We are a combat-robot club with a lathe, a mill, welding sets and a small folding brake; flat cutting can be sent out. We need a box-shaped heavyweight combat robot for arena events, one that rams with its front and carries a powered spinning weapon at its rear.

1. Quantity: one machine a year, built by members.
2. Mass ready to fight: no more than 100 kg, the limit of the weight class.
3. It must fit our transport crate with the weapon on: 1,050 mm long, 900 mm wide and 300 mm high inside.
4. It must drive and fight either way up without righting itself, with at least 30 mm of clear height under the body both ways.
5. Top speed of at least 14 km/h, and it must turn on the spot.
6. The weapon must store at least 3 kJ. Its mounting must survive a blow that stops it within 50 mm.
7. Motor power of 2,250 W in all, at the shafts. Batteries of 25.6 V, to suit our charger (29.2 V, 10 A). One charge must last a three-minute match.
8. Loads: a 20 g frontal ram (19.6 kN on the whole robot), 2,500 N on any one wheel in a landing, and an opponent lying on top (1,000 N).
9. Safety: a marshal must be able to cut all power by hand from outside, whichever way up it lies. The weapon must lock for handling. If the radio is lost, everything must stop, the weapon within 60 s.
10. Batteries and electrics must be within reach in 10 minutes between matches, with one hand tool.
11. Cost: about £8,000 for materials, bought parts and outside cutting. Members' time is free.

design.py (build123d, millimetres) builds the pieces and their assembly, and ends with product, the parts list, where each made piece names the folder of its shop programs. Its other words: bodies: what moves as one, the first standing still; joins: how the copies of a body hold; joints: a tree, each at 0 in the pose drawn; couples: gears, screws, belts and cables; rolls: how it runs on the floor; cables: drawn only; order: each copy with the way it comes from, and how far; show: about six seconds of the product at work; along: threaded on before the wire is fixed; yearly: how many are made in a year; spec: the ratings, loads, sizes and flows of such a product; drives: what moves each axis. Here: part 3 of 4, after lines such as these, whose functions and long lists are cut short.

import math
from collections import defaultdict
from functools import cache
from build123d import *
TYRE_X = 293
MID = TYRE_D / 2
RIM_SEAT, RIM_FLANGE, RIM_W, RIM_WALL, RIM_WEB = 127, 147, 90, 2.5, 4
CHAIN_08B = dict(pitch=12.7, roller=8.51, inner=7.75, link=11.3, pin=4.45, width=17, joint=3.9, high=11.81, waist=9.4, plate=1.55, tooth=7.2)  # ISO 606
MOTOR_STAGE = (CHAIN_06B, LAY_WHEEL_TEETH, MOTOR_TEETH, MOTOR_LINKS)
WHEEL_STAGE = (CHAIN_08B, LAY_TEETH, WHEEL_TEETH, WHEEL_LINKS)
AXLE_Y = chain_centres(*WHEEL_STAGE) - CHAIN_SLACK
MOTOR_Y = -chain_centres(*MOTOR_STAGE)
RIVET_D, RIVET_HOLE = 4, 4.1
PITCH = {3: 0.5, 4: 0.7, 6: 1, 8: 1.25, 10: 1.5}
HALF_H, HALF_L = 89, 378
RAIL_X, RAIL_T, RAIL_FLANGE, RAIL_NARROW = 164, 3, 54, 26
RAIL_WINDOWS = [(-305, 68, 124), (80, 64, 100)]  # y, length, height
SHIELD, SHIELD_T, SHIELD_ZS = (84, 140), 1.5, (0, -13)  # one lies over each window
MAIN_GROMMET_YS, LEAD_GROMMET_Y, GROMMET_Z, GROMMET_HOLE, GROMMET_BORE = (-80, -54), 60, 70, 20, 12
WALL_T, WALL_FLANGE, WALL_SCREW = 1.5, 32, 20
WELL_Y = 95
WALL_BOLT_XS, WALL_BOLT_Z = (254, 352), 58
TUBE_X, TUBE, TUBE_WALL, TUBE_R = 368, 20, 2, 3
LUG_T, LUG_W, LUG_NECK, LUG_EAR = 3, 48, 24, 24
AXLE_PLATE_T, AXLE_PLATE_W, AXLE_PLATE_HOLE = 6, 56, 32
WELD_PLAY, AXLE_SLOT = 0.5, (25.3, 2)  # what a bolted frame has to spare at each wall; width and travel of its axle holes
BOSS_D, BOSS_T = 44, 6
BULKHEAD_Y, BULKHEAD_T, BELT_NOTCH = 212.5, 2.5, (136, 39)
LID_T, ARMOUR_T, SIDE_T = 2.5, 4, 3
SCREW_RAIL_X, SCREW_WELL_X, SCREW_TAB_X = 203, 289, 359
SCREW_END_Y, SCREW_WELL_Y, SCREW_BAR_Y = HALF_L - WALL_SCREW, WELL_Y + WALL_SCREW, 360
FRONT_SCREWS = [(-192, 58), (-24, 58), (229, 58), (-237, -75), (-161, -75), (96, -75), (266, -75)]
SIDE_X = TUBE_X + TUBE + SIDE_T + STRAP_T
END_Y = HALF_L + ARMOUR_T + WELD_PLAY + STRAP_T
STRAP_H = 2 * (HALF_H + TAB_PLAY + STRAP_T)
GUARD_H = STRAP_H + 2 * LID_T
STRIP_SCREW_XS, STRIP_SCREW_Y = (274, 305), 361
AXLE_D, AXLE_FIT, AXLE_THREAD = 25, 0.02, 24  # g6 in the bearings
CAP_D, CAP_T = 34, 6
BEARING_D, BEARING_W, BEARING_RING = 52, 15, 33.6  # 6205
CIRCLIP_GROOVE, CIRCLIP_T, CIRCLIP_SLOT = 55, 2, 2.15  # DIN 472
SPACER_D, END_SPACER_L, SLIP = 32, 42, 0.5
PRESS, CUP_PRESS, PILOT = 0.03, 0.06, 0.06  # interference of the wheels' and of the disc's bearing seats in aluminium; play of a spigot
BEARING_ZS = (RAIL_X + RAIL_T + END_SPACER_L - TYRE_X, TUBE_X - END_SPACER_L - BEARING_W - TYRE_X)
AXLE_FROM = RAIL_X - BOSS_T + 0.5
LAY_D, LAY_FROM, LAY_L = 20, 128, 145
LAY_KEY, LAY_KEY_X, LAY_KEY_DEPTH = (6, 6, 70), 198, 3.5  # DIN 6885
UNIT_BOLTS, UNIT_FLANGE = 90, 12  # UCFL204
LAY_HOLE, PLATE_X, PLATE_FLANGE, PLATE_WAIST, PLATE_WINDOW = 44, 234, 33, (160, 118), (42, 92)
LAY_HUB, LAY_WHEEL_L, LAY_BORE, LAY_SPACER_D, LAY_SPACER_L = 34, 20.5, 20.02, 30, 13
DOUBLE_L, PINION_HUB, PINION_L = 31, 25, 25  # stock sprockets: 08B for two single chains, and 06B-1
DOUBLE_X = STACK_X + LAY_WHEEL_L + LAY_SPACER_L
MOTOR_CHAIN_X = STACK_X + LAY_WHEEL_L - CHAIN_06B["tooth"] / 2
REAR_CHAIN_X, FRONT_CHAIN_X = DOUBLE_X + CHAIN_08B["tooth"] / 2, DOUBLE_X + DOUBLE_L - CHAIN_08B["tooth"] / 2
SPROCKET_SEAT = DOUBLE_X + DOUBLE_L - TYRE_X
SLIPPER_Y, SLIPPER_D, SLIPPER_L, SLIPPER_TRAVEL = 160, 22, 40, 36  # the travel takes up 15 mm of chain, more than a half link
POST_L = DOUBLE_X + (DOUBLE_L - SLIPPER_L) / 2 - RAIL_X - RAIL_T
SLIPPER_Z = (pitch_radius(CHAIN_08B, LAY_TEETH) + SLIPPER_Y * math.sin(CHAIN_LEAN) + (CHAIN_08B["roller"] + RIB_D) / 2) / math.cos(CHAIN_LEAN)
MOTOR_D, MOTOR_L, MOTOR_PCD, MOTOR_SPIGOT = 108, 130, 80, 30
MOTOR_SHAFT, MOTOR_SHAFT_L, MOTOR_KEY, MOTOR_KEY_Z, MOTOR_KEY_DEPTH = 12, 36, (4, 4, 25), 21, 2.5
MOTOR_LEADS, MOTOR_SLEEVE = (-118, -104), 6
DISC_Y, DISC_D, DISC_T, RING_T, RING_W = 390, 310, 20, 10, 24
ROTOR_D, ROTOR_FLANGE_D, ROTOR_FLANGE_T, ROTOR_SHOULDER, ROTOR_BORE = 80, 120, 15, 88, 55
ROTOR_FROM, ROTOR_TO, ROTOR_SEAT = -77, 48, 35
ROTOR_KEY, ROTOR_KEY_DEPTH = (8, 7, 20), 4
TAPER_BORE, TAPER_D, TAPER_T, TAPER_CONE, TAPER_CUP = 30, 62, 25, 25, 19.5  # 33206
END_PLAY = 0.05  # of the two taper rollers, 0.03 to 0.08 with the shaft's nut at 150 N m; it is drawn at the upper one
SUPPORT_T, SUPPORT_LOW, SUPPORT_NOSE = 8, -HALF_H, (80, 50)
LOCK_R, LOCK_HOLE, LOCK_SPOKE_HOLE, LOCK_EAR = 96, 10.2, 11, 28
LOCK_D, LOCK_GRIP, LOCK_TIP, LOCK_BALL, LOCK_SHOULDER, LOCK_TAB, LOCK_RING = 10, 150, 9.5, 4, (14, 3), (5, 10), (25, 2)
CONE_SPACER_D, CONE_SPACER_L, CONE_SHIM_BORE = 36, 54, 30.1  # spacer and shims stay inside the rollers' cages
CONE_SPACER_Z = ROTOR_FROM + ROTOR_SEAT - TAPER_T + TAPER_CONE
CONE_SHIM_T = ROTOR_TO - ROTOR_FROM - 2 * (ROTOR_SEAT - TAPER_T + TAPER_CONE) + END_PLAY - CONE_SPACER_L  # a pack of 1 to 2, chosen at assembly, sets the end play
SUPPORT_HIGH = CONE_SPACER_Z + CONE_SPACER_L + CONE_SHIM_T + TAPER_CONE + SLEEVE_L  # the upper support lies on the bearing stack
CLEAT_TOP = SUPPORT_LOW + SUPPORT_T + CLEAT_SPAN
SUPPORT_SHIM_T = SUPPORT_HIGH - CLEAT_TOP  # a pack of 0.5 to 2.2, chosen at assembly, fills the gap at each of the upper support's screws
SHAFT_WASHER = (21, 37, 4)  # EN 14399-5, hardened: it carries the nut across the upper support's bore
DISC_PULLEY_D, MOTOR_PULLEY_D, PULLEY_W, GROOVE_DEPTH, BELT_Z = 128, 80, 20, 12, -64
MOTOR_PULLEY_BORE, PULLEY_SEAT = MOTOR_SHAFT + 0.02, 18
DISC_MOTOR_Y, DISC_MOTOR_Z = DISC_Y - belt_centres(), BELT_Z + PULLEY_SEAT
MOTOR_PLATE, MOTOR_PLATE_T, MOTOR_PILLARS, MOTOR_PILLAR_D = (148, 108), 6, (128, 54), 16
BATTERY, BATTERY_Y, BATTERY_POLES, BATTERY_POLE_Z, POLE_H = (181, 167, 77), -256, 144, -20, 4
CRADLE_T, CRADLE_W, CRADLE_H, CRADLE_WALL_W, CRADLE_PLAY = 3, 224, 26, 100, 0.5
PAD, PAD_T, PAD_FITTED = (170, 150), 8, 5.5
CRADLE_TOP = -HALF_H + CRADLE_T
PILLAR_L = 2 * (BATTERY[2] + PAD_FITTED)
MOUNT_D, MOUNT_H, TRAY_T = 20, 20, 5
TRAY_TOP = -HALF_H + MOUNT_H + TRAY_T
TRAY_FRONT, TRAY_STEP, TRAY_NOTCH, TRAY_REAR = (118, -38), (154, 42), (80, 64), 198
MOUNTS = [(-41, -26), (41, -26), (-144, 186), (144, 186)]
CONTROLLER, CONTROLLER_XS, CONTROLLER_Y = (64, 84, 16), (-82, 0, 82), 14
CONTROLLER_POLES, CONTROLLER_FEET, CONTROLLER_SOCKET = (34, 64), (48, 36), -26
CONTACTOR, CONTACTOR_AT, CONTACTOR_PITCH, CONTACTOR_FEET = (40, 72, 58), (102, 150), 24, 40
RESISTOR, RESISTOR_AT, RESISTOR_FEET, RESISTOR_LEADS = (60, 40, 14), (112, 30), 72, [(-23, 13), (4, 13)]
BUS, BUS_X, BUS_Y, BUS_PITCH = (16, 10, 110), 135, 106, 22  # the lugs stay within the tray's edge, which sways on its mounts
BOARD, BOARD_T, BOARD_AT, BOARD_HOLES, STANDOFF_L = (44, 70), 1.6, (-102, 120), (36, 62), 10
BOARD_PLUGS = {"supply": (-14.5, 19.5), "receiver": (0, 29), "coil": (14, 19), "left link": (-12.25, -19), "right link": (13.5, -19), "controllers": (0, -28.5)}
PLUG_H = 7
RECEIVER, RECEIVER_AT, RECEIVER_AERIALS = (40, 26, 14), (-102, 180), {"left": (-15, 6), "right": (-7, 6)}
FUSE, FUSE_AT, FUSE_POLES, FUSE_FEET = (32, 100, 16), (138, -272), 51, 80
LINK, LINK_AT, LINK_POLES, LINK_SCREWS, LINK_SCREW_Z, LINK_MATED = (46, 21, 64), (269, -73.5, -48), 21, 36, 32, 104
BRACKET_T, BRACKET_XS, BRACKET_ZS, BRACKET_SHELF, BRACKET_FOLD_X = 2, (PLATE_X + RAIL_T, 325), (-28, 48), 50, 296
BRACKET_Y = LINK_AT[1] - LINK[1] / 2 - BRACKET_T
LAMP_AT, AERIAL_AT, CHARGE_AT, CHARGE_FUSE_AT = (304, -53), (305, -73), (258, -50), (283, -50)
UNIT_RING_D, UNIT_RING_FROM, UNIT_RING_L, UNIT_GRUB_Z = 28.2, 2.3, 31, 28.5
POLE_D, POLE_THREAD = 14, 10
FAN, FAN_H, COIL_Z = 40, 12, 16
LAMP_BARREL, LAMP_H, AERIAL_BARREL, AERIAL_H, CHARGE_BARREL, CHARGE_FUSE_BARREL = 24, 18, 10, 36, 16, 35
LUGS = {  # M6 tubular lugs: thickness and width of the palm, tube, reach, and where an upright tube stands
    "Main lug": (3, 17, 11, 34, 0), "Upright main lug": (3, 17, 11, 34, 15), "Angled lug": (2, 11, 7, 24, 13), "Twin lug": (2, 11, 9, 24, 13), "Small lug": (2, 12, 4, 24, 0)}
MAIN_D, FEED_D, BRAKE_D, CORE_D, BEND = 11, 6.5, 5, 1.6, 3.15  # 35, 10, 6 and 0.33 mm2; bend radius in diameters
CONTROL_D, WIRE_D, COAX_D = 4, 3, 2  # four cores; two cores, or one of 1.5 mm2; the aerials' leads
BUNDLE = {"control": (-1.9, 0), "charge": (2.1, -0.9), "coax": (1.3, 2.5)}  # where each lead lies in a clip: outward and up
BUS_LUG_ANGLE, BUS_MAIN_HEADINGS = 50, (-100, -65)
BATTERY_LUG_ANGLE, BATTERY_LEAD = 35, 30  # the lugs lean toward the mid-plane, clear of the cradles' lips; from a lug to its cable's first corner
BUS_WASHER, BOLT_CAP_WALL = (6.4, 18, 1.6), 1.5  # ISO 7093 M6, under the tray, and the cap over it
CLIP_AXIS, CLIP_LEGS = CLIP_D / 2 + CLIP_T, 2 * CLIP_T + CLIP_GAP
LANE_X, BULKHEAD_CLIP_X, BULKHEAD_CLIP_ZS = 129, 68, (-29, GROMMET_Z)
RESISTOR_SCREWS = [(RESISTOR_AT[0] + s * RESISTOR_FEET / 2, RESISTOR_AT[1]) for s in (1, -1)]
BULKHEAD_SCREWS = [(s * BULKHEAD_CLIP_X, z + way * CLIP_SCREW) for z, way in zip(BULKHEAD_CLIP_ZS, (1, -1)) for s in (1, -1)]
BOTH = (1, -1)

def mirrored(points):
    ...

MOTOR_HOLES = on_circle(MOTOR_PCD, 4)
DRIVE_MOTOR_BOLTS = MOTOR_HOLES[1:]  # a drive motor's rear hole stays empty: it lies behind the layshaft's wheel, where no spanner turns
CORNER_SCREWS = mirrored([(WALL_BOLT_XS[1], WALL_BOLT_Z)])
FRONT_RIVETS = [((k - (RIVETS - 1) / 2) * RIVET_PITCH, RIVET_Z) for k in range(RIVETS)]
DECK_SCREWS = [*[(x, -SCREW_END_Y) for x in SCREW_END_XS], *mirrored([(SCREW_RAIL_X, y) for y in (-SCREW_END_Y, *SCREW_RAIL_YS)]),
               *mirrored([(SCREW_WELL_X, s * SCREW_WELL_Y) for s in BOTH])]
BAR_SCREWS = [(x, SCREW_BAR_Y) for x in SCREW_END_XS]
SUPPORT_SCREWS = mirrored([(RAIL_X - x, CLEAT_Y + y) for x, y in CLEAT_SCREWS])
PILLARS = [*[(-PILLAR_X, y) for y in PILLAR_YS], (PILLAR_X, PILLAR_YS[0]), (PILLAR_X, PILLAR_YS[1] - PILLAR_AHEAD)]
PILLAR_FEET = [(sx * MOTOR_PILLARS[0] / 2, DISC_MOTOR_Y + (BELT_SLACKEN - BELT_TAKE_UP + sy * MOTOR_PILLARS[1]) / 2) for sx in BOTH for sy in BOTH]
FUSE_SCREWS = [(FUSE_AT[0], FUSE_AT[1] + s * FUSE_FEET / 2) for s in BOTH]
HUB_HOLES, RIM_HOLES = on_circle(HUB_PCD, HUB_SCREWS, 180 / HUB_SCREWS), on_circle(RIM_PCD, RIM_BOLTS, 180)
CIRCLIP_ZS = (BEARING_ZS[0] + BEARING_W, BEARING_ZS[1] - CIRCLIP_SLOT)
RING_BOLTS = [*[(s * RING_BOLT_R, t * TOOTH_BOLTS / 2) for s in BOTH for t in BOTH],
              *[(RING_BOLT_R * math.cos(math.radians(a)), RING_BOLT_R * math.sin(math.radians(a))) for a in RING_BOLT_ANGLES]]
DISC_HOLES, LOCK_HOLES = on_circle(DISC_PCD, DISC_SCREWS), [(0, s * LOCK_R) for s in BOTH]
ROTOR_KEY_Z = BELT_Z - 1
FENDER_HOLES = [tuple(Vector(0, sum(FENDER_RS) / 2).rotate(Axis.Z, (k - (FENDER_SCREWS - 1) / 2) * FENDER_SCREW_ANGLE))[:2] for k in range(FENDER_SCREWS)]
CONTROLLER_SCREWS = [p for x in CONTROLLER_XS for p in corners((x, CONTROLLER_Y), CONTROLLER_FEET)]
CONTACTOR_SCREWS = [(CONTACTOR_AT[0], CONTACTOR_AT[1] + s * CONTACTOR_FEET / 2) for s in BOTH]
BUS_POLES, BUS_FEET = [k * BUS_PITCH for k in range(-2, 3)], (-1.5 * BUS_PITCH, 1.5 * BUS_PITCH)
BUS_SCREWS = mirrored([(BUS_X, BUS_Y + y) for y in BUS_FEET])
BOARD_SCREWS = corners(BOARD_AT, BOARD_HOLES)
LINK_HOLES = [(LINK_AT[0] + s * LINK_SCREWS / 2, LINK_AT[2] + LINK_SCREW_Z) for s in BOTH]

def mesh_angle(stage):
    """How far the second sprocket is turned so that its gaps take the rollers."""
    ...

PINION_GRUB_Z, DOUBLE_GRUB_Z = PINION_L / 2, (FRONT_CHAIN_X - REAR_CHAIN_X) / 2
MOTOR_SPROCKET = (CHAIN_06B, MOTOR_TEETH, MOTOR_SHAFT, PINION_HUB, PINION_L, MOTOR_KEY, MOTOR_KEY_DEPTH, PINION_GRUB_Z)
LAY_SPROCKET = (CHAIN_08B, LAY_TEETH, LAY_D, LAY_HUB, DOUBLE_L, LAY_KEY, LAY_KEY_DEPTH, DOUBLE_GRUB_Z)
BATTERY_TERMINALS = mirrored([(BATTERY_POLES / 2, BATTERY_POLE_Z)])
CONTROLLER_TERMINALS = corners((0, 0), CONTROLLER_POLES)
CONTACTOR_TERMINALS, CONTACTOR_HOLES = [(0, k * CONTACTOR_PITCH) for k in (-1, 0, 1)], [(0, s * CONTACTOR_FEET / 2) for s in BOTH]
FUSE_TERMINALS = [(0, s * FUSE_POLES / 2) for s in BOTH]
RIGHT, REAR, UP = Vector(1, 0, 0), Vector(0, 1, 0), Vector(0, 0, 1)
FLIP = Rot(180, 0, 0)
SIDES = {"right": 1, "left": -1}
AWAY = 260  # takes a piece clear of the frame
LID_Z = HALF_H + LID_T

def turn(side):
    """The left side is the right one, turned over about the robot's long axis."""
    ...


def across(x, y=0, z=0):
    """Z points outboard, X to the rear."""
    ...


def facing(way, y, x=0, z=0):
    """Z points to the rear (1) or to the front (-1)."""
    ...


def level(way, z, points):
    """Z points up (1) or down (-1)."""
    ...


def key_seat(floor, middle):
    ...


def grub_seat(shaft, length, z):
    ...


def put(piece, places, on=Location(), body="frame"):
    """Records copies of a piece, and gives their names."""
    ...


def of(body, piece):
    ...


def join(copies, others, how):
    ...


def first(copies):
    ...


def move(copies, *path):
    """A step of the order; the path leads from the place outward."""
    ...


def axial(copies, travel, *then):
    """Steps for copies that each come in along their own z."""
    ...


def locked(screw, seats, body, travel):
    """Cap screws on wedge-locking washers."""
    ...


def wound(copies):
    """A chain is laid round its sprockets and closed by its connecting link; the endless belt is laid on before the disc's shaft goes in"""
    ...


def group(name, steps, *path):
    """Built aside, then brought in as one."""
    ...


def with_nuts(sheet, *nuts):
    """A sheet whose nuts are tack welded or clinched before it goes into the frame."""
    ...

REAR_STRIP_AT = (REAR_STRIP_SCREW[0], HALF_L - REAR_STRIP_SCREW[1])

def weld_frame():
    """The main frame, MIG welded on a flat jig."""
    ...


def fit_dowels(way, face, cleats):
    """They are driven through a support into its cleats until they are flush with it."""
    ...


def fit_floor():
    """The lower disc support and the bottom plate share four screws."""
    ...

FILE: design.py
def fit_motor(place, spin, body):
    """A motor with its key, for a pinion or a pulley; gives the steps and the rotor's place."""
    shaft = place * Rot(0, 0, spin)
    steps = first(put("Motor body", place) + put("Motor rotor", shaft, body=body))
    return steps + axial(put("Motor key", shaft * key_seat(MOTOR_SHAFT / 2 - MOTOR_KEY_DEPTH, MOTOR_KEY_Z), body=body), 20), shaft


def fit_drive_motor(name, side):
    on, out, body = turn(side), side * RIGHT, f"{name} motor"
    leads = 90 * side  # both motors have their leads on top
    steps, shaft = fit_motor(on * across(RAIL_X, MOTOR_Y) * Rot(0, 0, leads), 180 + mesh_angle(MOTOR_STAGE) - leads, body)
    pinion = shaft * Pos(0, 0, MOTOR_CHAIN_X - RAIL_X)
    steps += move(put("Motor sprocket", pinion, body=body), 40 * out)
    steps += axial(put("Set screw", pinion * grub_seat(MOTOR_SHAFT, 6, PINION_GRUB_Z), body=body), 20)
    bolts = put("Flange bolt M6 x 16", [across(RAIL_X + RAIL_T, MOTOR_Y + y, z) for y, z in DRIVE_MOTOR_BOLTS], on)
    return group(body, steps, -42 * out, AWAY * UP) + axial(bolts[1::2], AWAY) + axial(bolts[::2], 30, -40 * REAR, AWAY * out)


def fit_bearing_unit(place, side, body, *path):
    """A flanged unit on its wall, with its two bolts; the grub screw is on top."""
    ring = place * Rot(0, 0, 0 if side > 0 else 180)
    seats = [place * Pos(0, s * UNIT_BOLTS / 2, UNIT_FLANGE) for s in BOTH]
    steps = move(put("Unit housing", place) + put("Unit inner ring", ring, body=body), *path)
    steps += axial(put("Washer M10", seats), 40) + axial(put("Hex bolt", [seat * Pos(0, 0, 2) for seat in seats]), 60)
    return steps, axial(put("Set screw", ring * grub_seat(LAY_D - AXLE_FIT, 6, UNIT_GRUB_Z), body=body), 120)


def fit_layshaft(name, side):
    on, out, body = turn(side), side * RIGHT, f"{name} layshaft"
    steps, inner_grub = fit_bearing_unit(on * across(RAIL_X) * Rot(0, 180, 0), side, body, AWAY * UP)
    parts = first(put("Layshaft", across(LAY_FROM), on, body))
    parts += axial(put("Layshaft key", across(0) * key_seat(LAY_D / 2 - LAY_KEY_DEPTH, LAY_KEY_X), on, body), 20)
    for piece, place in (("Layshaft wheel", across(MOTOR_CHAIN_X) * FLIP), ("Layshaft spacer", across(DOUBLE_X - LAY_SPACER_L)), ("Layshaft sprocket", across(REAR_CHAIN_X)),
                         ("Layshaft spacer", across(DOUBLE_X + DOUBLE_L))):
        parts += move(put(piece, place, on, body), LAY_L * out)
    parts += axial(put("Set screw", across(REAR_CHAIN_X) * grub_seat(LAY_D - AXLE_FIT, 6, DOUBLE_GRUB_Z), on, body), 80)
    steps += group(body, parts, AWAY * out) + inner_grub
    steps += wound(put("Motor chain", across(MOTOR_CHAIN_X) * Rot(0, 180, 0), on))
    plate = put("Bearing plate", across(PLATE_X), on)
    nuts = put("Weld nut M10", [across(PLATE_X, 0, s * UNIT_BOLTS / 2) * FLIP for s in BOTH], on)
    steps += group(f"{name} bearing plate", with_nuts(plate, nuts) + fit_link_bracket(name, side, plate), AWAY * out)
    steps += move(put("Shim", [facing(-s, s * WELL_Y, WALL_BOLT_XS[0], t * WALL_BOLT_Z) for s in BOTH for t in BOTH], on), AWAY * out)
    for s in BOTH:
        steps += axial(put("Armour screw", [facing(-s, s * (WELL_Y - WELD_PLAY - RAIL_T), WALL_BOLT_XS[0], t * WALL_BOLT_Z) for t in BOTH], on), 30, AWAY * out)
    outer, outer_grub = fit_bearing_unit(on * across(PLATE_X + RAIL_T), side, body, AWAY * out)
    return steps + outer + outer_grub


def build_wheel(place, body, rear):
    """A hub with its bearings, rim, tyre and sprocket; z points outboard."""
    hub = put("Wheel hub", place, body=body)
    steps, out = first(hub), place.z_axis.direction
    for way, z in ((-1, CIRCLIP_ZS[0]), (1, BEARING_ZS[1] - CIRCLIP_T)):
        steps += move(join(put("Circlip", place * Pos(0, 0, z), body=body), hub, "snap"), 60 * way * out)
    for way, z in zip((-1, 1), BEARING_ZS):
        rings = join(put("Wheel bearing outer ring", place * Pos(0, 0, z), body=body), hub, "press") + put("Wheel bearing inner ring", place * Pos(0, 0, z))
        steps += move(rings, 60 * way * out)
        if way < 0:
            steps += move(put("Middle spacer", place * Pos(0, 0, z + BEARING_W)), 140 * out)
    tyre = put("Tyre", place, body=body)
    parts = first(tyre) + [{"put": put("Inner tube", place, body=body), "in_place": "threaded"}]  # it is tucked in flat, and pumped up last
    for half in (place * FLIP, place):
        parts += axial(join(put("Rim half", half, body=body), tyre, "press"), 80)  # the beads are tight, and 2 bar of air holds them to the flanges
    parts += axial(put("Cap screw M6 x 16", [place * Pos(x, y, -RIM_WEB) * FLIP for x, y in RIM_HOLES], body=body), 80)
    parts += axial(put("Lock nut M6", [place * Pos(x, y, RIM_WEB) for x, y in RIM_HOLES], body=body), 80)
    steps += group(f"{body} tyre", parts, 120 * out)
    steps += locked("Cap screw M8 x 20", [place * Pos(x, y, RIM_WEB) for x, y in HUB_HOLES], body, 80)
    seat = SPROCKET_SEAT - rear * (FRONT_CHAIN_X - REAR_CHAIN_X)
    if rear:
        steps += move(put("Sprocket spacer", place * Pos(0, 0, seat), body=body), -50 * out)
    steps += move(put("Wheel sprocket", place * Pos(0, 0, seat - CHAIN_08B["tooth"] / 2), body=body), -50 * out)
    screws = [place * Pos(x, y, seat - CHAIN_08B["tooth"]) * FLIP for x, y in HUB_HOLES]
    return steps + locked("Cap screw M8 x 45" if rear else "Cap screw M8 x 20", screws, body, 60)


def axle_bolts(places):
    return axial(put("Axle cap", places), 30) + axial(put("Hex bolt", [place * Pos(0, 0, CAP_T) for place in places]), 60)


def fit_wheels(name, side):
    on, out, steps = turn(side), side * RIGHT, []
    for end, s, chain_x in (("front", -1, FRONT_CHAIN_X), ("rear", 1, REAR_CHAIN_X)):
        seat = across(RAIL_X + RAIL_T, s * SLIPPER_Y, side * SLIPPER_Z)  # over the upper run on both sides, where a spanner reaches it
        post = put("Slipper post", seat, on)
        slipper = join(put("Slipper", seat * (Pos(0, 0, POST_L) if s > 0 else Pos(0, 0, POST_L + SLIPPER_L) * FLIP), on), post, "press")
        clip = join(put("Post circlip", seat * Pos(0, 0, POST_L + SLIPPER_L) * Rot(0, 0, 90 + 90 * side), on), post, "snap")  # its lugs point away from the chain
        steps += group(f"{name} {end} slipper", first(post) + move(slipper, 60 * out) + axial(clip, 20), AWAY * out)
        steps += axial(put("Flange bolt M8 x 20", seat * Pos(0, 0, -RAIL_T) * FLIP, on), 40)
        steps += axial(put("Axle", across(AXLE_FROM, s * AXLE_Y), on), AWAY) + axle_bolts([on * across(RAIL_X - BOSS_T, s * AXLE_Y) * FLIP])
        steps += axial(put("End spacer", across(RAIL_X + RAIL_T, s * AXLE_Y), on), AWAY)
        toward = Rot(0, 0, 0 if s > 0 else 180)
        wheel = on * across(TYRE_X, s * AXLE_Y) * toward * Rot(0, 0, mesh_angle(WHEEL_STAGE))
        steps += group(f"{name} {end} wheel", build_wheel(wheel, f"{name} {end} wheel", s > 0), AWAY * out)
        steps += axial(put("End spacer", across(TUBE_X - END_SPACER_L, s * AXLE_Y), on), 100)
        steps += wound(put("Wheel chain", across(chain_x) * turn(s), on))  # the two spring clips face each other
    return steps


def fit_side_frame(name, side):
    """Two tubes, four lugs and two axle plates, MIG welded; it goes on over the axles' ends, and is shimmed to the walls."""
    on, out = turn(side), side * RIGHT
    tubes = put("Side tube", [Pos(TUBE_X + TUBE / 2, 0, s * (HALF_H - TUBE / 2)) * Rot(0, 0, 90) for s in BOTH], on)
    parts, shims = first(tubes[:1]), []
    for way, y, heights in ((1, WALL_T - HALF_L, (side,)), (-1, -WELL_Y - WALL_T, BOTH), (1, WELL_Y + WALL_T, BOTH), (-1, HALF_L - WALL_T, BOTH)):
        lug = join(put("Side lug", facing(way, y + way * WELD_PLAY), on), tubes, "weld")
        nuts = put("Weld nut M8", [facing(way, y + way * (WELD_PLAY + LUG_T), WALL_BOLT_XS[1], s * WALL_BOLT_Z) for s in heights], on)
        parts += group(lug[0].lower(), with_nuts(lug, nuts), -80 * out)
        shims += put("Shim", [facing(way, y, WALL_BOLT_XS[1], s * WALL_BOLT_Z) for s in heights], on)
    parts += move(join(put("Axle plate", [across(TUBE_X, s * AXLE_Y) for s in BOTH], on), tubes, "weld"), -40 * out) + move(tubes[1:], -40 * side * UP)
    steps = group(f"{name} side frame", parts, 100 * out) + move(shims, 100 * out)
    for s in BOTH:
        steps += axial(put("Armour screw", [facing(-s, s * WELL_Y, WALL_BOLT_XS[1], t * WALL_BOLT_Z) for t in BOTH], on), 30, 100 * out)
    return steps + axle_bolts([on * across(TUBE_X + AXLE_PLATE_T, s * AXLE_Y) for s in BOTH])


DISC_AT = Pos(0, DISC_Y) * Rot(0, 0, 90)


def build_disc():
    """The rotor, with its bearings, sleeves and pulley. Before the upper seal goes in, the stack is clamped on its shaft, and the shim rings are changed until a dial shows the end play.
    A plain bar then keeps sleeves, spacer and shims in line until the shaft pushes it out."""
    turning = lambda piece, places: put(piece, places, DISC_AT, "disc")
    hub = turning("Disc hub", Location())
    steps = first(hub)
    for end, cup, play in ((Pos(0, 0, ROTOR_FROM), Pos(0, 0, ROTOR_FROM + ROTOR_SEAT) * FLIP, 0), (Pos(0, 0, ROTOR_TO) * FLIP, Pos(0, 0, ROTOR_TO - ROTOR_SEAT), END_PLAY)):
        cone = cup * Pos(0, 0, play)
        steps += axial(join(turning("Taper bearing cup", cup), hub, "press") + put("Taper bearing cone", cone, DISC_AT), 60)
        steps += axial(put("Seal sleeve", cone * Pos(0, 0, TAPER_T), DISC_AT), 40) + axial(join(turning("Shaft seal", end), hub, "press"), -40)
        if cup.position.Z < 0:
            steps += axial(put("Cone spacer", Pos(0, 0, CONE_SPACER_Z), DISC_AT), 140) + axial(put("Cone shim", Pos(0, 0, CONE_SPACER_Z + CONE_SPACER_L), DISC_AT), 60)
    steps += move(turning("Disc", Location()), 80 * UP) + locked("Cap screw M10 x 35", [DISC_AT * seat for seat in level(1, DISC_T, DISC_HOLES)], "disc", 60)
    steps += move(turning("Tooth", [Location(), Rot(0, 0, 180)]), 40 * UP)
    steps += move(turning("Rim ring", Pos(0, 0, DISC_T)), 60 * UP) + move(turning("Rim ring", Pos(0, 0, -RING_T)), -100 * UP)
    steps += axial(turning("Rim screw", level(1, DISC_T + RING_T, RING_BOLTS)), 80) + axial(turning("Lock nut M8", level(-1, -RING_T, RING_BOLTS)), 40)
    steps += axial(turning("Disc key", key_seat(ROTOR_D / 2 - ROTOR_KEY_DEPTH, ROTOR_KEY_Z)), 20) + move(turning("Disc pulley", Pos(0, 0, BELT_Z)), -60 * UP)
    return steps + axial(turning("Long set screw", grub_seat(ROTOR_D - PILOT, 12, BELT_Z)), 60)


LOCK_AT, LOCK_TRAVEL = (LOCK_R, DISC_Y, SUPPORT_HIGH + SUPPORT_T), LOCK_GRIP + 2 * LOCK_D
DISC_MOTOR_AT = Location(Plane((0, DISC_MOTOR_Y, DISC_MOTOR_Z), x_dir=-REAR, z_dir=-UP))


def fit_disc():
    """The upper support is first tried on the clamped bearing stack, and the gap to its cleats is gauged at each screw; it is then set down on shims that fill these gaps."""
    steps = move(put("Motor pillar", level(1, -HALF_H, PILLAR_FEET)), AWAY * UP) + axial(put("Button screw M6 x 20", level(-1, -LID_Z, PILLAR_FEET)), 40)
    parts, shaft = fit_motor(DISC_MOTOR_AT, 0, "disc motor")
    parts += move(put("Motor plate", level(-1, DISC_MOTOR_Z, [(0, DISC_MOTOR_Y)])), -60 * UP)
    parts += axial(put("Countersunk screw", [DISC_MOTOR_AT * Pos(x, y, MOTOR_PLATE_T) for x, y in MOTOR_HOLES]), 40)
    parts += axial(put("Motor pulley", shaft * Pos(0, 0, PULLEY_SEAT), body="disc motor"), 40)
    parts += axial(put("Long set screw", shaft * grub_seat(MOTOR_SHAFT, 12, PULLEY_SEAT), body="disc motor"), 80)
    steps += group("disc motor", parts, AWAY * UP) + axial(put("Flange bolt M6 x 16", level(1, DISC_MOTOR_Z, PILLAR_FEET)), AWAY)
    steps += group("disc", build_disc(), AWAY * REAR) + wound(put("Belt", Pos(0, DISC_Y, BELT_Z) * Rot(0, 0, -90)))
    top = SUPPORT_HIGH + SUPPORT_T
    steps += move(put("Support shim", [Pos(x, y, CLEAT_TOP) * Rot(0, 0, 180 if x > 0 else 0) for x, y in SUPPORT_SCREWS]), 60 * UP)
    steps += move(put("Disc support", Pos(0, DISC_Y, SUPPORT_HIGH)), 2 * UP, AWAY * REAR) + move(put("Disc shaft", Pos(0, DISC_Y, SUPPORT_LOW)), -AWAY * UP)
    steps += fit_dowels(1, top, of("frame", "Cleat")[1::2]) + axial(put("Support screw", level(1, top, SUPPORT_SCREWS)), 80)
    steps += axial(put("Washer M20", Pos(0, DISC_Y, top)), 60) + axial(put("Shaft nut", Pos(0, DISC_Y, top + SHAFT_WASHER[2])), 60)
    steps += move(put("Belt guard", Pos(0, DISC_Y, SUPPORT_LOW + SUPPORT_T)), AWAY * REAR)
    steps += axial(put("Button screw M6 x 20", level(-1, SUPPORT_LOW, [(x, DISC_Y + y) for x, y in FENDER_HOLES])), 40)
    return steps + move(put("Lock pin", Pos(*LOCK_AT), body="lock") + put("Lock ring", Pos(*LOCK_AT), body="lock"), LOCK_TRAVEL * UP)


ENDS = {}
BOOTS = {"Main lug": "Main boot", "Upright main lug": "Upright main boot", "Angled lug": "Angled boot", "Twin lug": "Angled boot", "Small lug": "Terminal cap", "Board fuse": "Terminal cap"}


def terminal(name, place, heading, lug="Angled lug"):
    """A lug under its bolt and its boot; ENDS keeps where its cable starts."""
    place = place * Rot(0, 0, heading)
    palm, _, tube, reach, offset = LUGS.get(lug, LUGS["Small lug"])
    ENDS[name] = (place * (Pos(offset, 0, reach) if offset else Pos(reach, 0, tube / 2 + 0.1))).position
    bolt = put(f"Flange bolt M6 x {12 if palm > 2 else 10}", place * Pos(0, 0, palm))
    return put(lug, place), bolt, join(put(BOOTS[lug], place), bolt, "press")


def fit_lugs(terminals, travel):
    """First all the lugs, then their bolts, then their boots."""
    return [step for layer in zip(*terminals) for step in axial([copy for copies in layer for copy in copies], travel)]


BATTERY_ZS = {"lower": CRADLE_TOP + PAD_FITTED + BATTERY[2] / 2, "upper": CRADLE_TOP + PAD_FITTED + 1.5 * BATTERY[2]}
CLAMP_Z = CRADLE_TOP + PILLAR_L


def fit_batteries():
    """The upper battery lies turned over, so that all four terminals are clear of the drive motors as these slide; only the pack's plus lug points outward."""
    cradle, clamp = put("Battery cradle", Pos(0, BATTERY_Y, -HALF_H)), put("Battery cradle", Pos(0, BATTERY_Y, CLAMP_Z + CRADLE_T) * turn(-1))
    low_pad, high_pad = (join(put("Battery pad", Pos(0, BATTERY_Y, z)), seat, "glue") for z, seat in ((CRADLE_TOP, cradle), (CLAMP_Z - PAD_T, clamp)))
    steps = move(cradle, AWAY * UP) + move(put("Battery pillar", level(1, CRADLE_TOP, PILLARS)), AWAY * UP)
    steps += axial(put("Long armour screw", level(-1, -LID_Z, PILLARS)), 40) + move(low_pad, AWAY * UP)
    for name, side, headings in (("lower", 1, (-BATTERY_LUG_ANGLE, -BATTERY_LUG_ANGLE)), ("upper", -1, (180 + BATTERY_LUG_ANGLE, -BATTERY_LUG_ANGLE))):
        place = Pos(0, BATTERY_Y, BATTERY_ZS[name]) * turn(side)
        battery = put("Battery", place)
        poles = [terminal(f"{name} battery {sign}", place * facing(1, BATTERY[1] / 2 + POLE_H, x, z), heading, "Main lug")
                 for sign, (x, z), heading in zip("+-", BATTERY_TERMINALS, headings)]
        steps += group(f"{name} battery", first(battery) + fit_lugs(poles, 30), AWAY * UP)
    steps += group("battery clamp", first(clamp) + move(high_pad, -30 * UP), 60 * UP)
    return steps + axial(put("Armour screw", level(1, CLAMP_Z + CRADLE_T, PILLARS[2:])), 40) + move(put("Lid spacer", level(1, CLAMP_Z + CRADLE_T, PILLARS[:2])), 40 * UP)


BOARD_Z = TRAY_TOP + STANDOFF_L
CONTROLLERS = dict(zip(("left", "disc", "right"), CONTROLLER_XS))


def fit_tray():
    under = TRAY_TOP - TRAY_T
    steps = move(put("Rubber mount", level(1, -HALF_H, MOUNTS)), AWAY * UP) + axial(put("Button screw M6 x 8", level(-1, -LID_Z, MOUNTS)), 30)
    tray = put("Tray", Pos(0, 0, under))
    parts = first(tray)
    for place in level(1, TRAY_TOP, [(x, CONTROLLER_Y) for x in CONTROLLER_XS]):
        parts += move(put("Controller", place) + put("Controller fan", place), 40 * UP)
    parts += move(put("Contactor", Pos(*CONTACTOR_AT, TRAY_TOP)), 40 * UP) + move(put("Bus bar", level(1, TRAY_TOP + BUS[1] / 2, mirrored([(BUS_X, BUS_Y)]))), 40 * UP)
    parts += axial(put("Button screw M4 x 10", level(-1, under, CONTROLLER_SCREWS + CONTACTOR_SCREWS)) + put("Large washer M6", level(-1, under, BUS_SCREWS)), 30)
    bolts = put("Flange bolt M6 x 16", level(-1, under - BUS_WASHER[2], BUS_SCREWS))  # tightened to 3 N m; they are live, so a cap covers each head and washer
    parts += axial(bolts, 30) + axial([join([cap], [bolt], "press")[0] for cap, bolt in zip(put("Bolt cap", level(-1, under, BUS_SCREWS)), bolts)], 30)
    parts += axial(put("Standoff", level(1, TRAY_TOP, BOARD_SCREWS)), 30) + axial(put("Button screw M3 x 10", level(-1, under, BOARD_SCREWS)), 30)
    parts += move(put("Radio board", Pos(*BOARD_AT, BOARD_Z)), 40 * UP) + axial(put("Button screw M3 x 6", level(1, BOARD_Z + BOARD_T, BOARD_SCREWS)), 30)
    parts += move(join(put("Receiver", Pos(*RECEIVER_AT, TRAY_TOP)), tray, "glue"), 40 * UP)  # on double-sided foam tape
    steps += group("tray", parts, AWAY * UP) + axial(put("Flange bolt M6 x 10", level(1, TRAY_TOP, MOUNTS)), AWAY)
    poles = []
    for name, x in CONTROLLERS.items():
        for pole, (dx, dy) in zip(("+", "A", "-", "B"), CONTROLLER_TERMINALS):
            heading = 90 - math.copysign(90, dx) if name == "disc" and dy > 0 else math.copysign(90, dy)  # clear of the disc's motor as it slides
            poles.append(terminal(f"{name} controller {pole}", Pos(x + dx, CONTROLLER_Y + dy, TRAY_TOP + CONTROLLER[2] + POLE_H), heading, "Twin lug" if (name, pole) == ("disc", "B") else "Angled lug"))
    for pole, (_, dy) in zip(("run", "common", "rest"), CONTACTOR_TERMINALS):
        poles.append(terminal(f"contactor {pole}", Pos(CONTACTOR_AT[0], CONTACTOR_AT[1] + dy, TRAY_TOP + CONTACTOR[2] + POLE_H), 180))
    for sign, side, main, small in (("+", 1, (BUS_MAIN_HEADINGS[0], "Main lug"), "Board fuse"), ("-", -1, (BUS_MAIN_HEADINGS[1], "Upright main lug"), "Small lug")):
        ways = [main, *3 * [(90 - side * BUS_LUG_ANGLE, "Angled lug")], (90, small)]
        poles += [terminal(f"bus {sign}{k}", Pos(side * BUS_X, BUS_Y + y, TRAY_TOP + BUS[1]), *way) for k, (y, way) in enumerate(zip(BUS_POLES, ways))]
    return steps + fit_lugs(poles, AWAY)


def fit_fuse():
    poles = [terminal(f"fuse {pole}", Pos(FUSE_AT[0], FUSE_AT[1] + dy, FUSE[2] + POLE_H - HALF_H), math.copysign(90, dy), lug)
             for pole, lug, (_, dy) in zip(("out", "in"), ("Main lug", "Upright main lug"), FUSE_TERMINALS)]
    parts = first(put("Fuse", Pos(*FUSE_AT, -HALF_H))) + fit_lugs(poles, 40)
    return group("fuse", parts, -20 * RIGHT, AWAY * UP) + axial(put("Button screw M6 x 10", level(-1, -LID_Z, FUSE_SCREWS)), 30)


def fit_link_bracket(name, side, plate):
    """Each bearing plate carries a link: the right one looks up, the left one down."""
    on, out = turn(side), side * RIGHT
    bracket = join(put("Link bracket", facing(1, BRACKET_Y, z=BRACKET_ZS[1]), on), plate, "weld")
    steps = group(f"{name} link bracket", with_nuts(bracket, put("Clinch nut", [facing(-1, BRACKET_Y, x, z) for x, z in LINK_HOLES], on)), 40 * out)
    steps += move(put("Link socket", Pos(*LINK_AT), on), -100 * side * UP)
    return steps + axial(put("Button screw M4 x 25", [facing(1, LINK_AT[1] + LINK[1] / 2, x, z) for x, z in LINK_HOLES], on), 40)


def fit_shelf(name, side):
    """What is seen and reached through an oval hole, beside the link."""
    parts = [("Lamp", "Panel nut M12", LAMP_AT), ("Aerial", "Aerial nut", AERIAL_AT)]
    if side > 0:
        parts += [("Charge socket", "Panel nut M16", CHARGE_AT), ("Charge fuse", "Panel nut M12", CHARGE_FUSE_AT)]
    steps = []
    for piece, nut, at in parts:
        steps += axial(put(piece, Pos(*at, BRACKET_ZS[1]), turn(side)), 80) + axial(put(nut, level(-1, BRACKET_ZS[1] - BRACKET_T, [at]), turn(side)), 40)
    return steps

def fit_armour():
    """The top plate goes on last, and lifts off with its own screws alone."""
    steps = move(put("Front plate", facing(-1, -HALF_L)), -60 * REAR)
    steps += axial(put("Armour screw", [facing(-1, -HALF_L - ARMOUR_T, x, z) for x, z in FRONT_SCREWS + CORNER_SCREWS]), 40)
    steps += axial(put("Rivet", [facing(-1, -HALF_L - ARMOUR_T, x, z) for x, z in FRONT_RIVETS]), 40)
    for name, side in SIDES.items():
        on, out = turn(side), side * RIGHT
        steps += move(put("Rear panel", facing(1, HALF_L), on), 60 * out)
        steps += axial(put("Armour screw", [facing(1, HALF_L + ARMOUR_T, x, s * WALL_BOLT_Z) for x in WALL_BOLT_XS for s in BOTH], on), 40)
        for s, z in ((1, HALF_H), (-1, -LID_Z)):
            steps += move(put("Front strip", Pos(0, -HALF_L, z), on) + put("Rear strip", Pos(0, HALF_L + ARMOUR_T, z + LID_T) * FLIP, on), 60 * s * side * UP)
            steps += axial(put("Button screw M4 x 10", level(s, s * LID_Z, [*[(x, -STRIP_SCREW_Y) for x in STRIP_SCREW_XS], REAR_STRIP_AT]), on)
                           + put("Armour screw", level(s, s * LID_Z, [(x, SCREW_END_Y) for x in (SCREW_RAIL_X, SCREW_WELL_X)]), on), 40)
        panel = put("Side panel", across(TUBE_X + TUBE), on)  # TIG welded under argon to its straps and corner guards
        straps = put("Strap", [Location(Plane((SIDE_X, s * SCREW_WELL_Y, 0), x_dir=REAR, z_dir=-RIGHT)) for s in BOTH], on)
        guards = put("Corner guard", [Location(Plane((SIDE_X, s * END_Y, 0), x_dir=s * REAR, z_dir=-RIGHT)) for s in BOTH], on)
        steps += group(f"{name} side armour", first(panel) + move(join(straps + guards, panel, "weld"), 80 * out), 100 * out)
        tabs = [place for y, high in ((SCREW_WELL_Y, STRAP_H), (SCREW_END_Y, GUARD_H)) for s in BOTH for place in level(s, s * high / 2, [(SCREW_TAB_X, -y), (SCREW_TAB_X, y)])]
        steps += axial(put("Armour screw", tabs, on), 40)
    steps += move(put("Top plate", Pos(0, 0, HALF_H)), 60 * UP) + axial(put("Armour screw", level(1, LID_Z, DECK_SCREWS + BAR_SCREWS)), 40)
    return steps + axial(put("Large washer M8", level(1, LID_Z, PILLARS[:2])), 20) + axial(put("Lid screw", level(1, LID_Z + 2, PILLARS[:2])), 50)


def fit_bulkhead():
    """The braking resistor, which the bulkhead cools, and four clips for the leads that cross behind the disc's motor."""
    places = [Location(Plane((s * BULKHEAD_CLIP_X, BULKHEAD_Y, z), x_dir=way * UP, z_dir=-REAR)) for z, way in zip(BULKHEAD_CLIP_ZS, BOTH) for s in BOTH]
    steps = axial(put("P-clip", places) + put("Braking resistor", facing(-1, BULKHEAD_Y, *RESISTOR_AT)), 8)
    seats = [facing(-1, BULKHEAD_Y - CLIP_LEGS, x, z) for x, z in BULKHEAD_SCREWS + RESISTOR_SCREWS]
    steps += axial(put("Washer M4", seats), 20) + axial(put("Button screw M4 x 12", [seat * Pos(0, 0, 0.8) for seat in seats]), 20)
    return steps + axial(put("Lock nut M4", [seat * Pos(0, 0, -CLIP_LEGS - BULKHEAD_T) * FLIP for seat in seats]), 10)


def fit_rail(name, side):
    """Grommets for the link's cables and the thin leads, and a shield over each window."""
    on, inward = turn(side), -40 * side * RIGHT
    holes = [*[(y, -GROMMET_Z) for y in MAIN_GROMMET_YS], (LEAD_GROMMET_Y, side * GROMMET_Z)]
    shields = put("Shield", [across(RAIL_X - SHIELD_T, y, side * z) for (y, _, _), z in zip(RAIL_WINDOWS, SHIELD_ZS)], on)
    return move(put("Grommet", [across(RAIL_X + RAIL_T, y, z) for y, z in holes], on), inward) + move(join(shields, [of("frame", "Rail")[side < 0]], "glue"), inward, 10 * REAR, AWAY * UP)


def fit_edge_clips():
    """They hold the thin leads up over the rear chains."""
    clips = put("Edge clip", [Pos(side * (PLATE_X + RAIL_T / 2), LEAD_GROMMET_Y, PLATE_WAIST[1] / 2) for side in BOTH])
    return axial([join([clip], [plate], "clamp")[0] for clip, plate in zip(clips, of("frame", "Bearing plate"))], 40)


ORDER = weld_frame() + fit_floor()
for fit in (fit_rail, fit_drive_motor, fit_layshaft, fit_wheels, fit_side_frame, fit_shelf):
    for side_name, side_sign in SIDES.items():
        ORDER += fit(side_name, side_sign)
ORDER += fit_edge_clips() + fit_fuse() + fit_tray() + fit_bulkhead() + fit_disc() + fit_batteries() + fit_armour()
for side_name, side_sign in SIDES.items():
    ORDER += axial(put("Link plug", Pos(*LINK_AT), turn(side_sign), f"{side_name} link"), 120)


# ======================================================================== cables

def cable(d, colour, *way_points):
    """A cable along straight runs between rounded corners."""
    points = [Vector(p) + MID * UP for p in way_points]
    ways = [(b - a).normalized() for a, b in zip(points, points[1:])]
    through = [(points[0], ways[0])]
    for corner, before, after in zip(points[1:], ways, ways[1:]):
        reach = BEND * d * math.tan(math.radians(before.get_angle(after)) / 2)
        through += [(corner - before * reach, before), (corner + after * reach, after)]
    through.append((points[-1], ways[-1]))
    kept = [through[0], *[b for a, b in zip(through[:-2], through[1:-1]) if min((b[0] - p).length for p in (a[0], points[-1])) > 1], through[-1]]
    return {"d": d, "finish": f"{colour} rubber", "through": [["frame", [round(c, 2) for c in p], [round(c, 4) for c in way]] for p, way in kept]}


def arch(d, colour, start, end, height, *by):
    """A cable that rises from one upright end, runs level past the points in by, and comes down on the other."""
    start, end = Vector(start), Vector(end)
    return cable(d, colour, start, (start.X, start.Y, height), *[(x, y, height) for x, y in by], (end.X, end.Y, height), end)


def plug(name):
    return Vector(*BOARD_AT, BOARD_Z + BOARD_T + PLUG_H) + Vector(BOARD_PLUGS[name])


def sided(side, *points):
    """Points of the right side, as they lie on the side given."""
    return [Vector(side * x, y, side * z) for x, y, z in points]


def main_cables():
    """Plus passes the fuse and the right link, minus the left link."""
    plus, minus, fuse_in, fuse_out, bus_plus, bus_minus = (ENDS[name] for name in ("lower battery +", "upper battery -", "fuse in", "fuse out", "bus +0", "bus -0"))
    (out_y, back_y), low, dip = MAIN_GROMMET_YS, -GROMMET_Z, MAIN_D / 2 + 0.5 - HALF_H
    series, lean = (ENDS["upper battery +"], ENDS["lower battery -"]), math.radians(BATTERY_LUG_ANGLE)
    rise = plus.Z + (LANE_X - plus.X) * math.tan(lean)

    def inward(end):
        return end - BATTERY_LEAD * Vector(math.copysign(math.cos(lean), end.X), 0, math.copysign(math.sin(lean), end.Z))

    def to_link(side, y, pole):
        x = LINK_AT[0] + pole * LINK_POLES / 2
        return sided(side, (LANE_X, y, low), (RAIL_X + 12, y, low), (RAIL_X + 42, y, dip), (x, LINK_AT[1], dip), (x, *LINK_AT[1:]))

    return [cable(MAIN_D, "black", series[0], *map(inward, series), series[1]),
            cable(MAIN_D, "red", plus, (LANE_X, plus.Y, rise), (LANE_X, -AXLE_Y, 0), (fuse_in.X, fuse_in.Y, 0), fuse_in),
            cable(MAIN_D, "red", fuse_out, fuse_out + 15 * REAR, (LANE_X, MOTOR_Y - MOTOR_D / 2, low), *to_link(1, out_y, -1)),
            cable(MAIN_D, "red", bus_plus, bus_plus + 10 * RIGHT.rotate(Axis.Z, BUS_MAIN_HEADINGS[0]), *to_link(1, back_y, 1)),
            cable(MAIN_D, "black", minus, inward(minus), (MOTOR_L - RAIL_X, MOTOR_Y - MOTOR_D / 2, GROMMET_Z), *to_link(-1, out_y, -1)),
            cable(MAIN_D, "black", bus_minus, (bus_minus.X, bus_minus.Y, GROMMET_Z), *to_link(-1, back_y, 1))]


def feed_cables():
    """The feeds cross ahead of where the disc's motor can slide."""
    ahead = CONTROLLER_Y + 26
    runs = [("bus +1", "right controller +", 4), ("bus +2", "left controller +", 16, (60, ahead), (-30, ahead)), ("bus +3", "disc controller +", 4),
            ("bus -1", "left controller -", 4), ("bus -2", "right controller -", 26, (-60, ahead), (30, ahead)), ("bus -3", "disc controller -", 4)]
    cables = [arch(FEED_D, "black" if "-" in start else "red", ENDS[start], ENDS[end], *way) for start, end, *way in runs]
    tip = MOTOR_D / 2 + MOTOR_SLEEVE
    for name, side in SIDES.items():
        for z, pole in zip(MOTOR_LEADS, "BA"[::side]):
            cables.append(arch(FEED_D, "yellow", (side * (RAIL_X + z), MOTOR_Y, tip), ENDS[f"{name} controller {pole}"], HALF_H - 7))
    lead_a, lead_b = (Vector(0, DISC_MOTOR_Y - tip, DISC_MOTOR_Z - z) for z in MOTOR_LEADS)
    run, common, rest = (ENDS[f"contactor {pole}"] for pole in ("run", "common", "rest"))
    twin_b, twin_brake = (ENDS["disc controller B"] + s * 3 * RIGHT for s in (-1, 1))
    brake_a, brake_b = (Vector(RESISTOR_AT[0] + x, BULKHEAD_Y - RESISTOR[2], RESISTOR_AT[1] + z) for x, z in RESISTOR_LEADS)
    turn_y = lead_a.Y - 22
    return cables + [arch(FEED_D, "yellow", ENDS["disc controller A"], run, 56, (run.X, ahead)),
                     cable(FEED_D, "yellow", lead_a, (0, turn_y, lead_a.Z), (common.X, turn_y, lead_a.Z), (common.X, common.Y, lead_a.Z), common),
                     cable(FEED_D, "yellow", lead_b, (0, turn_y, lead_b.Z), (twin_b.X, twin_b.Y, lead_b.Z), twin_b),
                     cable(BRAKE_D, "orange", brake_a, (rest.X, rest.Y, brake_a.Z), rest),
                     cable(BRAKE_D, "orange", brake_b, (brake_b.X, turn_y, brake_b.Z), (twin_brake.X, twin_brake.Y, brake_b.Z), twin_brake)]


def signal_cables():
    sockets = {name: Vector(x + CONTROLLER_SOCKET, CONTROLLER_Y, TRAY_TOP + CONTROLLER[2] + PLUG_H) for name, x in CONTROLLERS.items()}
    receiver, back, between = Vector(*RECEIVER_AT, TRAY_TOP + RECEIVER[2] + 5), BULKHEAD_Y - CLIP_AXIS, CONTROLLERS["left"]
    plus, minus, supply, coil, pulses = ENDS["bus +4"], ENDS["bus -4"], plug("supply"), plug("coil"), plug("controllers")
    contactor = Vector(CONTACTOR_AT[0], CONTACTOR_AT[1] + CONTACTOR[1] / 2 + 4, TRAY_TOP + COIL_Z)
    cables = [arch(WIRE_D, "white", pulses - 5 * RIGHT, sockets["left"], -24),
              arch(WIRE_D, "white", pulses, sockets["disc"], -22, (between - 3, TRAY_NOTCH[1] + 8), (between - 3, CONTROLLER_Y)),
              arch(WIRE_D, "white", pulses + 5 * RIGHT, sockets["right"], -16, (between + 3, TRAY_NOTCH[1] + 12), (between + 3, CONTROLLER_Y + 10), (sockets["right"].X - 20, CONTROLLER_Y + 10))]
    for d, colour, x in ((CORE_D, "red", -6), (CORE_D, "black", -3.5), (WIRE_D, "white", 2.5)):
        cables.append(arch(d, colour, plug("receiver") + x * RIGHT, receiver + Vector(x, -5), -32))
    low, pin, clear = BULKHEAD_CLIP_ZS[0], 2 * RIGHT, BULKHEAD_CLIP_X + 16
    return cables + [cable(CORE_D, "red", plus, plus + 8 * REAR, (plus.X - 8, plus.Y + 16, low + 2), (clear + 8, back, low + 2), (-clear - 8, back, low + 2), (supply.X - pin.X - 6, back - 24, low + 2),
                           (supply.X - pin.X, supply.Y, low + 2), supply - pin),
                     cable(CORE_D, "black", minus, minus + 8 * REAR, (minus.X, minus.Y + 8, -18), (supply.X + pin.X, supply.Y, -18), supply + pin),
                     cable(WIRE_D, "blue", contactor, (contactor.X, back, contactor.Z), (clear, back, low - 1.5), (-clear, back, low - 1.5), (coil.X, coil.Y, low - 1.5), coil)]


def lane(lead, side, outer):
    """A thin lead's corners from behind the disc's motor, along a rail and through its grommet and edge clip, out to x = outer."""
    out, up = BUNDLE[lead]
    x, z = side * (LANE_X + out), GROMMET_Z + up
    return [Vector(x, BULKHEAD_Y - CLIP_AXIS + out, z), Vector(x, LEAD_GROMMET_Y + out, z), Vector(side * outer, LEAD_GROMMET_Y + out, z)]


def link_leads():
    """To each link's pilot contacts and lamp, to each aerial, and from the links' battery poles to the charging socket."""
    shelf, back, tap_x, tap_z = BRACKET_ZS[1], LINK_AT[1] + LINK[1] / 2, LINK_AT[0] - LINK_POLES / 2, LINK_AT[2] + 44
    control_x, charge_x, coax_x, pilot_z, coax_z = LINK_AT[0] + 1, LINK_AT[0] + 11, BRACKET_XS[1] - 7, LINK_AT[2] + 10, shelf - AERIAL_BARREL - 16
    cables = []
    for name, side in SIDES.items():
        start, (behind, corner, end) = plug(f"{name} link"), lane("control", side, control_x)
        way = [(start.X, behind.Y, end.Z), behind, corner] if side > 0 else [(start.X, end.Y, end.Z)]
        cables.append(cable(CONTROL_D, "grey", start, (start.X, start.Y, end.Z), *way, end, *sided(side, (control_x, end.Y, pilot_z), (control_x, back, pilot_z))))
        cables.append(cable(WIRE_D, "grey", *sided(side, (LINK_AT[0] + LINK[0] / 2, LINK_AT[1], tap_z), (LAMP_AT[0], LINK_AT[1], tap_z), (*LAMP_AT, tap_z), (*LAMP_AT, shelf - LAMP_BARREL))))
        start, (behind, corner, end) = Vector(*RECEIVER_AT, TRAY_TOP + RECEIVER[2] + 5) + Vector(RECEIVER_AERIALS[name]), lane("coax", side, coax_x)
        way = [(start.X + 8, behind.Y, end.Z), behind] if side > 0 else [(corner.X, start.Y - 20, end.Z)]
        cables.append(cable(COAX_D, "black", start, (start.X, start.Y, end.Z), *way, corner, end,
                            *sided(side, (coax_x, end.Y, coax_z), (coax_x, AERIAL_AT[1] + 13, coax_z), (*AERIAL_AT, coax_z), (*AERIAL_AT, shelf - AERIAL_BARREL))))
    fuse_z, pin_z, lead_y, pin = shelf - CHARGE_FUSE_BARREL, shelf - CHARGE_BARREL, LEAD_GROMMET_Y + BUNDLE["charge"][0], 3.5
    left = sided(-1, (tap_x, back, tap_z), (tap_x, CHARGE_AT[1], tap_z), (charge_x, CHARGE_AT[1], tap_z), (charge_x, lead_y, tap_z))
    right = [(charge_x, lead_y, fuse_z - 5), (charge_x, CHARGE_AT[1] + 14, fuse_z - 5), (CHARGE_AT[0] - pin, CHARGE_AT[1], fuse_z - 5), (CHARGE_AT[0] - pin, CHARGE_AT[1], pin_z)]
    return cables + [cable(WIRE_D, "red", (tap_x, back, tap_z), (tap_x, CHARGE_FUSE_AT[1], tap_z), (*CHARGE_FUSE_AT, tap_z), (*CHARGE_FUSE_AT, fuse_z)),
                     cable(WIRE_D, "red", (CHARGE_FUSE_AT[0] - 6, CHARGE_AT[1], fuse_z + 5), (CHARGE_AT[0] + pin, CHARGE_AT[1], fuse_z + 5), (CHARGE_AT[0] + pin, CHARGE_AT[1], pin_z)),
                     cable(WIRE_D, "black", *left, *lane("charge", -1, charge_x)[::-1], *lane("charge", 1, charge_x), *right)]


# ======================================================================== pieces

STEEL, TITANIUM, ALUMINIUM, SHEET_ALUMINIUM, ALLOY = "mild steel S235", "titanium grade 2", "aluminium 6061-T6", "aluminium 5052-H32", "alloy steel 42CrMo4"
MADE = [  # material, finish, pieces
    (STEEL, "grey paint", ["Rail", "Front wall", "Cross wall", "Bulkhead", "Rear bar", "Axle boss", "Bearing plate", "Link bracket"]),
    ("structural steel S355", "grey paint", ["Cleat"]),
    (STEEL, "black paint", ["Side tube", "Side lug", "Axle plate"]),
    (TITANIUM, "black paint", ["Top plate", "Front plate", "Side panel", "Rear panel", "Strap", "Corner guard", "Front strip", "Rear strip"]),
    (ALUMINIUM, "black paint", ["Bottom plate", "Belt guard"]),
    (ALUMINIUM, "aluminium", ["End spacer", "Middle spacer", "Wheel hub", "Rim half", "Sprocket spacer", "Slipper post", "Disc pulley", "Motor pulley", "Motor plate",
                              "Motor pillar", "Battery pillar", "Lid spacer", "Layshaft spacer"]),
    (SHEET_ALUMINIUM, "aluminium", ["Battery cradle"]),
    ("aluminium 7075-T6", "aluminium", ["Disc hub", "Axle", "Axle cap"]),
    ("aluminium 7075-T6", "dark grey anodised aluminium", ["Wheel sprocket", "Layshaft wheel"]),
    ("aluminium 7075-T6", "black paint", ["Disc support", "Lower disc support"]),
    (ALLOY, "ground steel", ["Disc shaft"]),
    ("bearing steel 100Cr6", "ground steel", ["Seal sleeve"]),
    (ALLOY, "blackened steel", ["Tooth"]),
    ("steel C45", "bright steel", ["Layshaft", "Cone spacer"]),
    ("wear steel 450 HB", "blackened steel", ["Disc", "Rim ring"]),
    ("HDPE", "white plastic", ["Slipper"]),
    ("foam", "dark grey foam", ["Battery pad"]),
    ("PC", "clear", ["Tray", "Shield"]),
    ("copper", "orange paint", ["Bus bar"]),
    ("FR4", "green plastic", ["Radio board"]),
]
STANDARD = {  # socket screws of class 10.9
    "Armour screw": "ISO7380 M8x16", "Support screw": "ISO7380 M8x20", "Long armour screw": "ISO7380 M8x25", "Lid screw": "ISO7380 M8x30", "Rim screw": "ISO7380 M8x50",
    **{f"Button screw M{d} x {length}": f"ISO7380 M{d}x{length}" for d, length in ((6, 20), (6, 10), (6, 8), (4, 10), (4, 12), (4, 25), (3, 10), (3, 6))},
    **{f"Cap screw M{d} x {length}": f"ISO4762 M{d}x{length}" for d, length in ((6, 16), (8, 20), (8, 45), (10, 35))},
    "Countersunk screw": "ISO10642 M6x16", "Hex bolt": "ISO4017 M10x25", "Set screw": "ISO4026 M6x6", "Long set screw": "ISO4026 M6x12",
    "Lock nut M8": "ISO7040 M8", "Lock nut M6": "ISO7040 M6", "Lock nut M4": "ISO10511 M4", "Shaft nut": "ISO10511 M20x1.5", "Clinch nut": "CLINCH M4",
    "Washer M4": "ISO7089 M4", "Washer M10": "ISO7089 M10",
}


def thread(size, start, way, length, male=False, pitch=None):
    return {"male": male, "d": size, "pitch": pitch or PITCH[size], "from": list(Vector(start)), "to": list(Vector(start) + length * way)}


def bought(name, material, finish, grams, *threads, **more):
    return {"bought": name, "material": material, "finish": finish, "grams": grams, **({"threads": list(threads)} if threads else {}), **more}


def flange_bolt(size, length, grams):
    return bought(f"hex flange bolt M{size} x {length}, class 8.8, zinc plated, DIN 6921", "steel, class 8.8", "zinc steel", grams,
                  thread(size, (0, 0, -2 * PITCH[size]), -UP, length - 2 * PITCH[size], male=True))


def bought_sprocket(kind, sizes, grams):
    _, teeth, bore, hub, length, key, _, grub_z = sizes
    return bought(f"{kind}, {teeth} teeth, hub {hub} x {length}, bore {bore}, keyway {key[0]}", "steel C45", "blackened steel", grams, thread(6, (0, bore / 2, grub_z), REAR, (hub - bore) / 2))


def panel_nut(size, pitch, flats, grams):
    return bought(f"thin panel nut M{size}x{pitch}, hexagon {flats}, 2 thick, brass", "brass", "nickel", grams, thread(size, (0, 0, 0), UP, 2, pitch=pitch))


def barrel(size, pitch, length):
    return thread(size, (0, 0, 0), -UP, length, male=True, pitch=pitch)


def case_threads(size, poles, feet, screw):
    return [*[thread(6, (x, y, size[2] + POLE_H), -UP, POLE_THREAD) for x, y in poles], *[thread(screw, (x, y, 0), UP, 8) for x, y in feet]]


MOTOR_NAME = "brushed permanent-magnet DC motor 24 V 750 W, 3200 rpm, with ball bearings"
UNIT_NAME = "two-bolt flanged ball bearing unit, size FL 204, 20 bore"
TAPER_NAME = "taper roller bearing 33206, 30 x 62 x 25"
CONTROLLER_NAME = "reversing speed controller 24 V, 120 A continuous, 300 A peak, with current limit, failsafe and fan"
LINK_NAME = "removable link, two-pole power connector 240 A continuous on 35 mm2, 700 A peak, with sprung contacts, two pilot contacts and bridged plug"
LOCK_NAME = "detent pin 10 x 150 with ring, stainless, 47 kN double shear"
LAMP_NAME, AERIAL_NAME = "red LED power lamp 24 V DC 0.5 W, M12 bezel", "stub aerial 2.4 GHz with bulkhead socket"
BOUGHT = {
    "Wheel bearing inner ring": {"bought": "BEARING 6205", "grams": 45}, "Wheel bearing outer ring": {"bought": "BEARING 6205", "grams": 83},  # sealed, 2RS, with C3 play for their tight seats; balls and seals are not drawn
    "Weld nut M8": bought("hexagon weld nut DIN 929 M8", STEEL, "grey paint", 5.3, thread(8, (0, 0, -0.9), UP, 7.4)),
    "Weld nut M10": bought("hexagon weld nut DIN 929 M10", STEEL, "grey paint", 9.6, thread(10, (0, 0, -0.9), UP, 8.9)),
    "Flange bolt M6 x 10": flange_bolt(6, 10, 7.1), "Flange bolt M6 x 12": flange_bolt(6, 12, 7.5), "Flange bolt M6 x 16": flange_bolt(6, 16, 8.2), "Flange bolt M8 x 20": flange_bolt(8, 20, 17.1),
    "Rivet": {"bought": f"RIVET {RIVET_D}x{ARMOUR_T + WALL_T}", "finish": "blackened steel"},
    "Dowel": bought("hardened dowel pin 12 m6 x 24, steel, ISO 8734", "hardened steel, 60 HRC", "ground steel", 21.2),
    "Lock pin": bought(LOCK_NAME, "stainless steel 304", "stainless steel", 105), "Lock ring": bought(LOCK_NAME, "stainless steel 304", "stainless steel", 1.8),
    "Shim": bought("slotted shim for an M8 screw, 24 x 20 x 0.5, stainless", "stainless steel 304", "stainless steel", 1.3),
    "Support shim": bought(f"pack of slotted shims for an M8 screw, 24 x 20 x {SUPPORT_SHIM_T:.2f}, in steps of 0.05, stainless", "stainless steel 304", "stainless steel", 2.8),
    "Cone shim": bought(f"pack of precision shim rings 30 x 36 x {CONE_SHIM_T:.2f}, in steps of 0.05, hardened steel", "spring steel", "bright steel", 2.5),
    "Washer M20": bought("hardened plain washer for preloaded bolts, EN 14399-5 M20, 21 x 37 x 4, 300 to 370 HV", "steel C45", "zinc steel", 22.9),
    "Large washer M8": bought("large or penny washer ISO7093 M8, 24 x 2, zinc steel", "steel", "zinc steel", 6.2),
    "Large washer M6": bought("large or penny washer ISO7093 M6, 18 x 1.6, zinc steel", "steel", "zinc steel", 2.8),
    "Circlip": bought("bore circlip DIN 472 52 x 2, groove 55 x 2.15", "spring steel", "blackened spring steel", 8.8, flexible=True),
    **{name: bought("parallel key DIN6885 A {} x {} x {}, steel C45".format(*key), "steel C45", "bright steel", grams)
       for name, key, grams in (("Motor key", MOTOR_KEY, 3), ("Layshaft key", LAY_KEY, 19.4), ("Disc key", ROTOR_KEY, 8))},
    "Tyre": bought("kart tyre 10.5 x 4.50-5, block tread", "rubber", "#686c72 rubber", 1150),
    "Inner tube": bought("butyl inner tube 10 x 4.50-5, bent valve", "rubber", "black rubber", 220, flexible=True),
    "Motor chain": bought("roller chain ISO 606 06B, 52 links with a connecting link", "steel", "grey steel", 203),
    "Wheel chain": bought("roller chain ISO 606 08B, 60 links with a connecting link", "steel", "grey steel", 533),
    "Motor sprocket": bought_sprocket("sprocket 06B-1", MOTOR_SPROCKET, 88), "Layshaft sprocket": bought_sprocket("double sprocket for two single chains 08B-1", LAY_SPROCKET, 222),
    "Unit housing": bought(UNIT_NAME, "cast iron", "grey paint", 388),
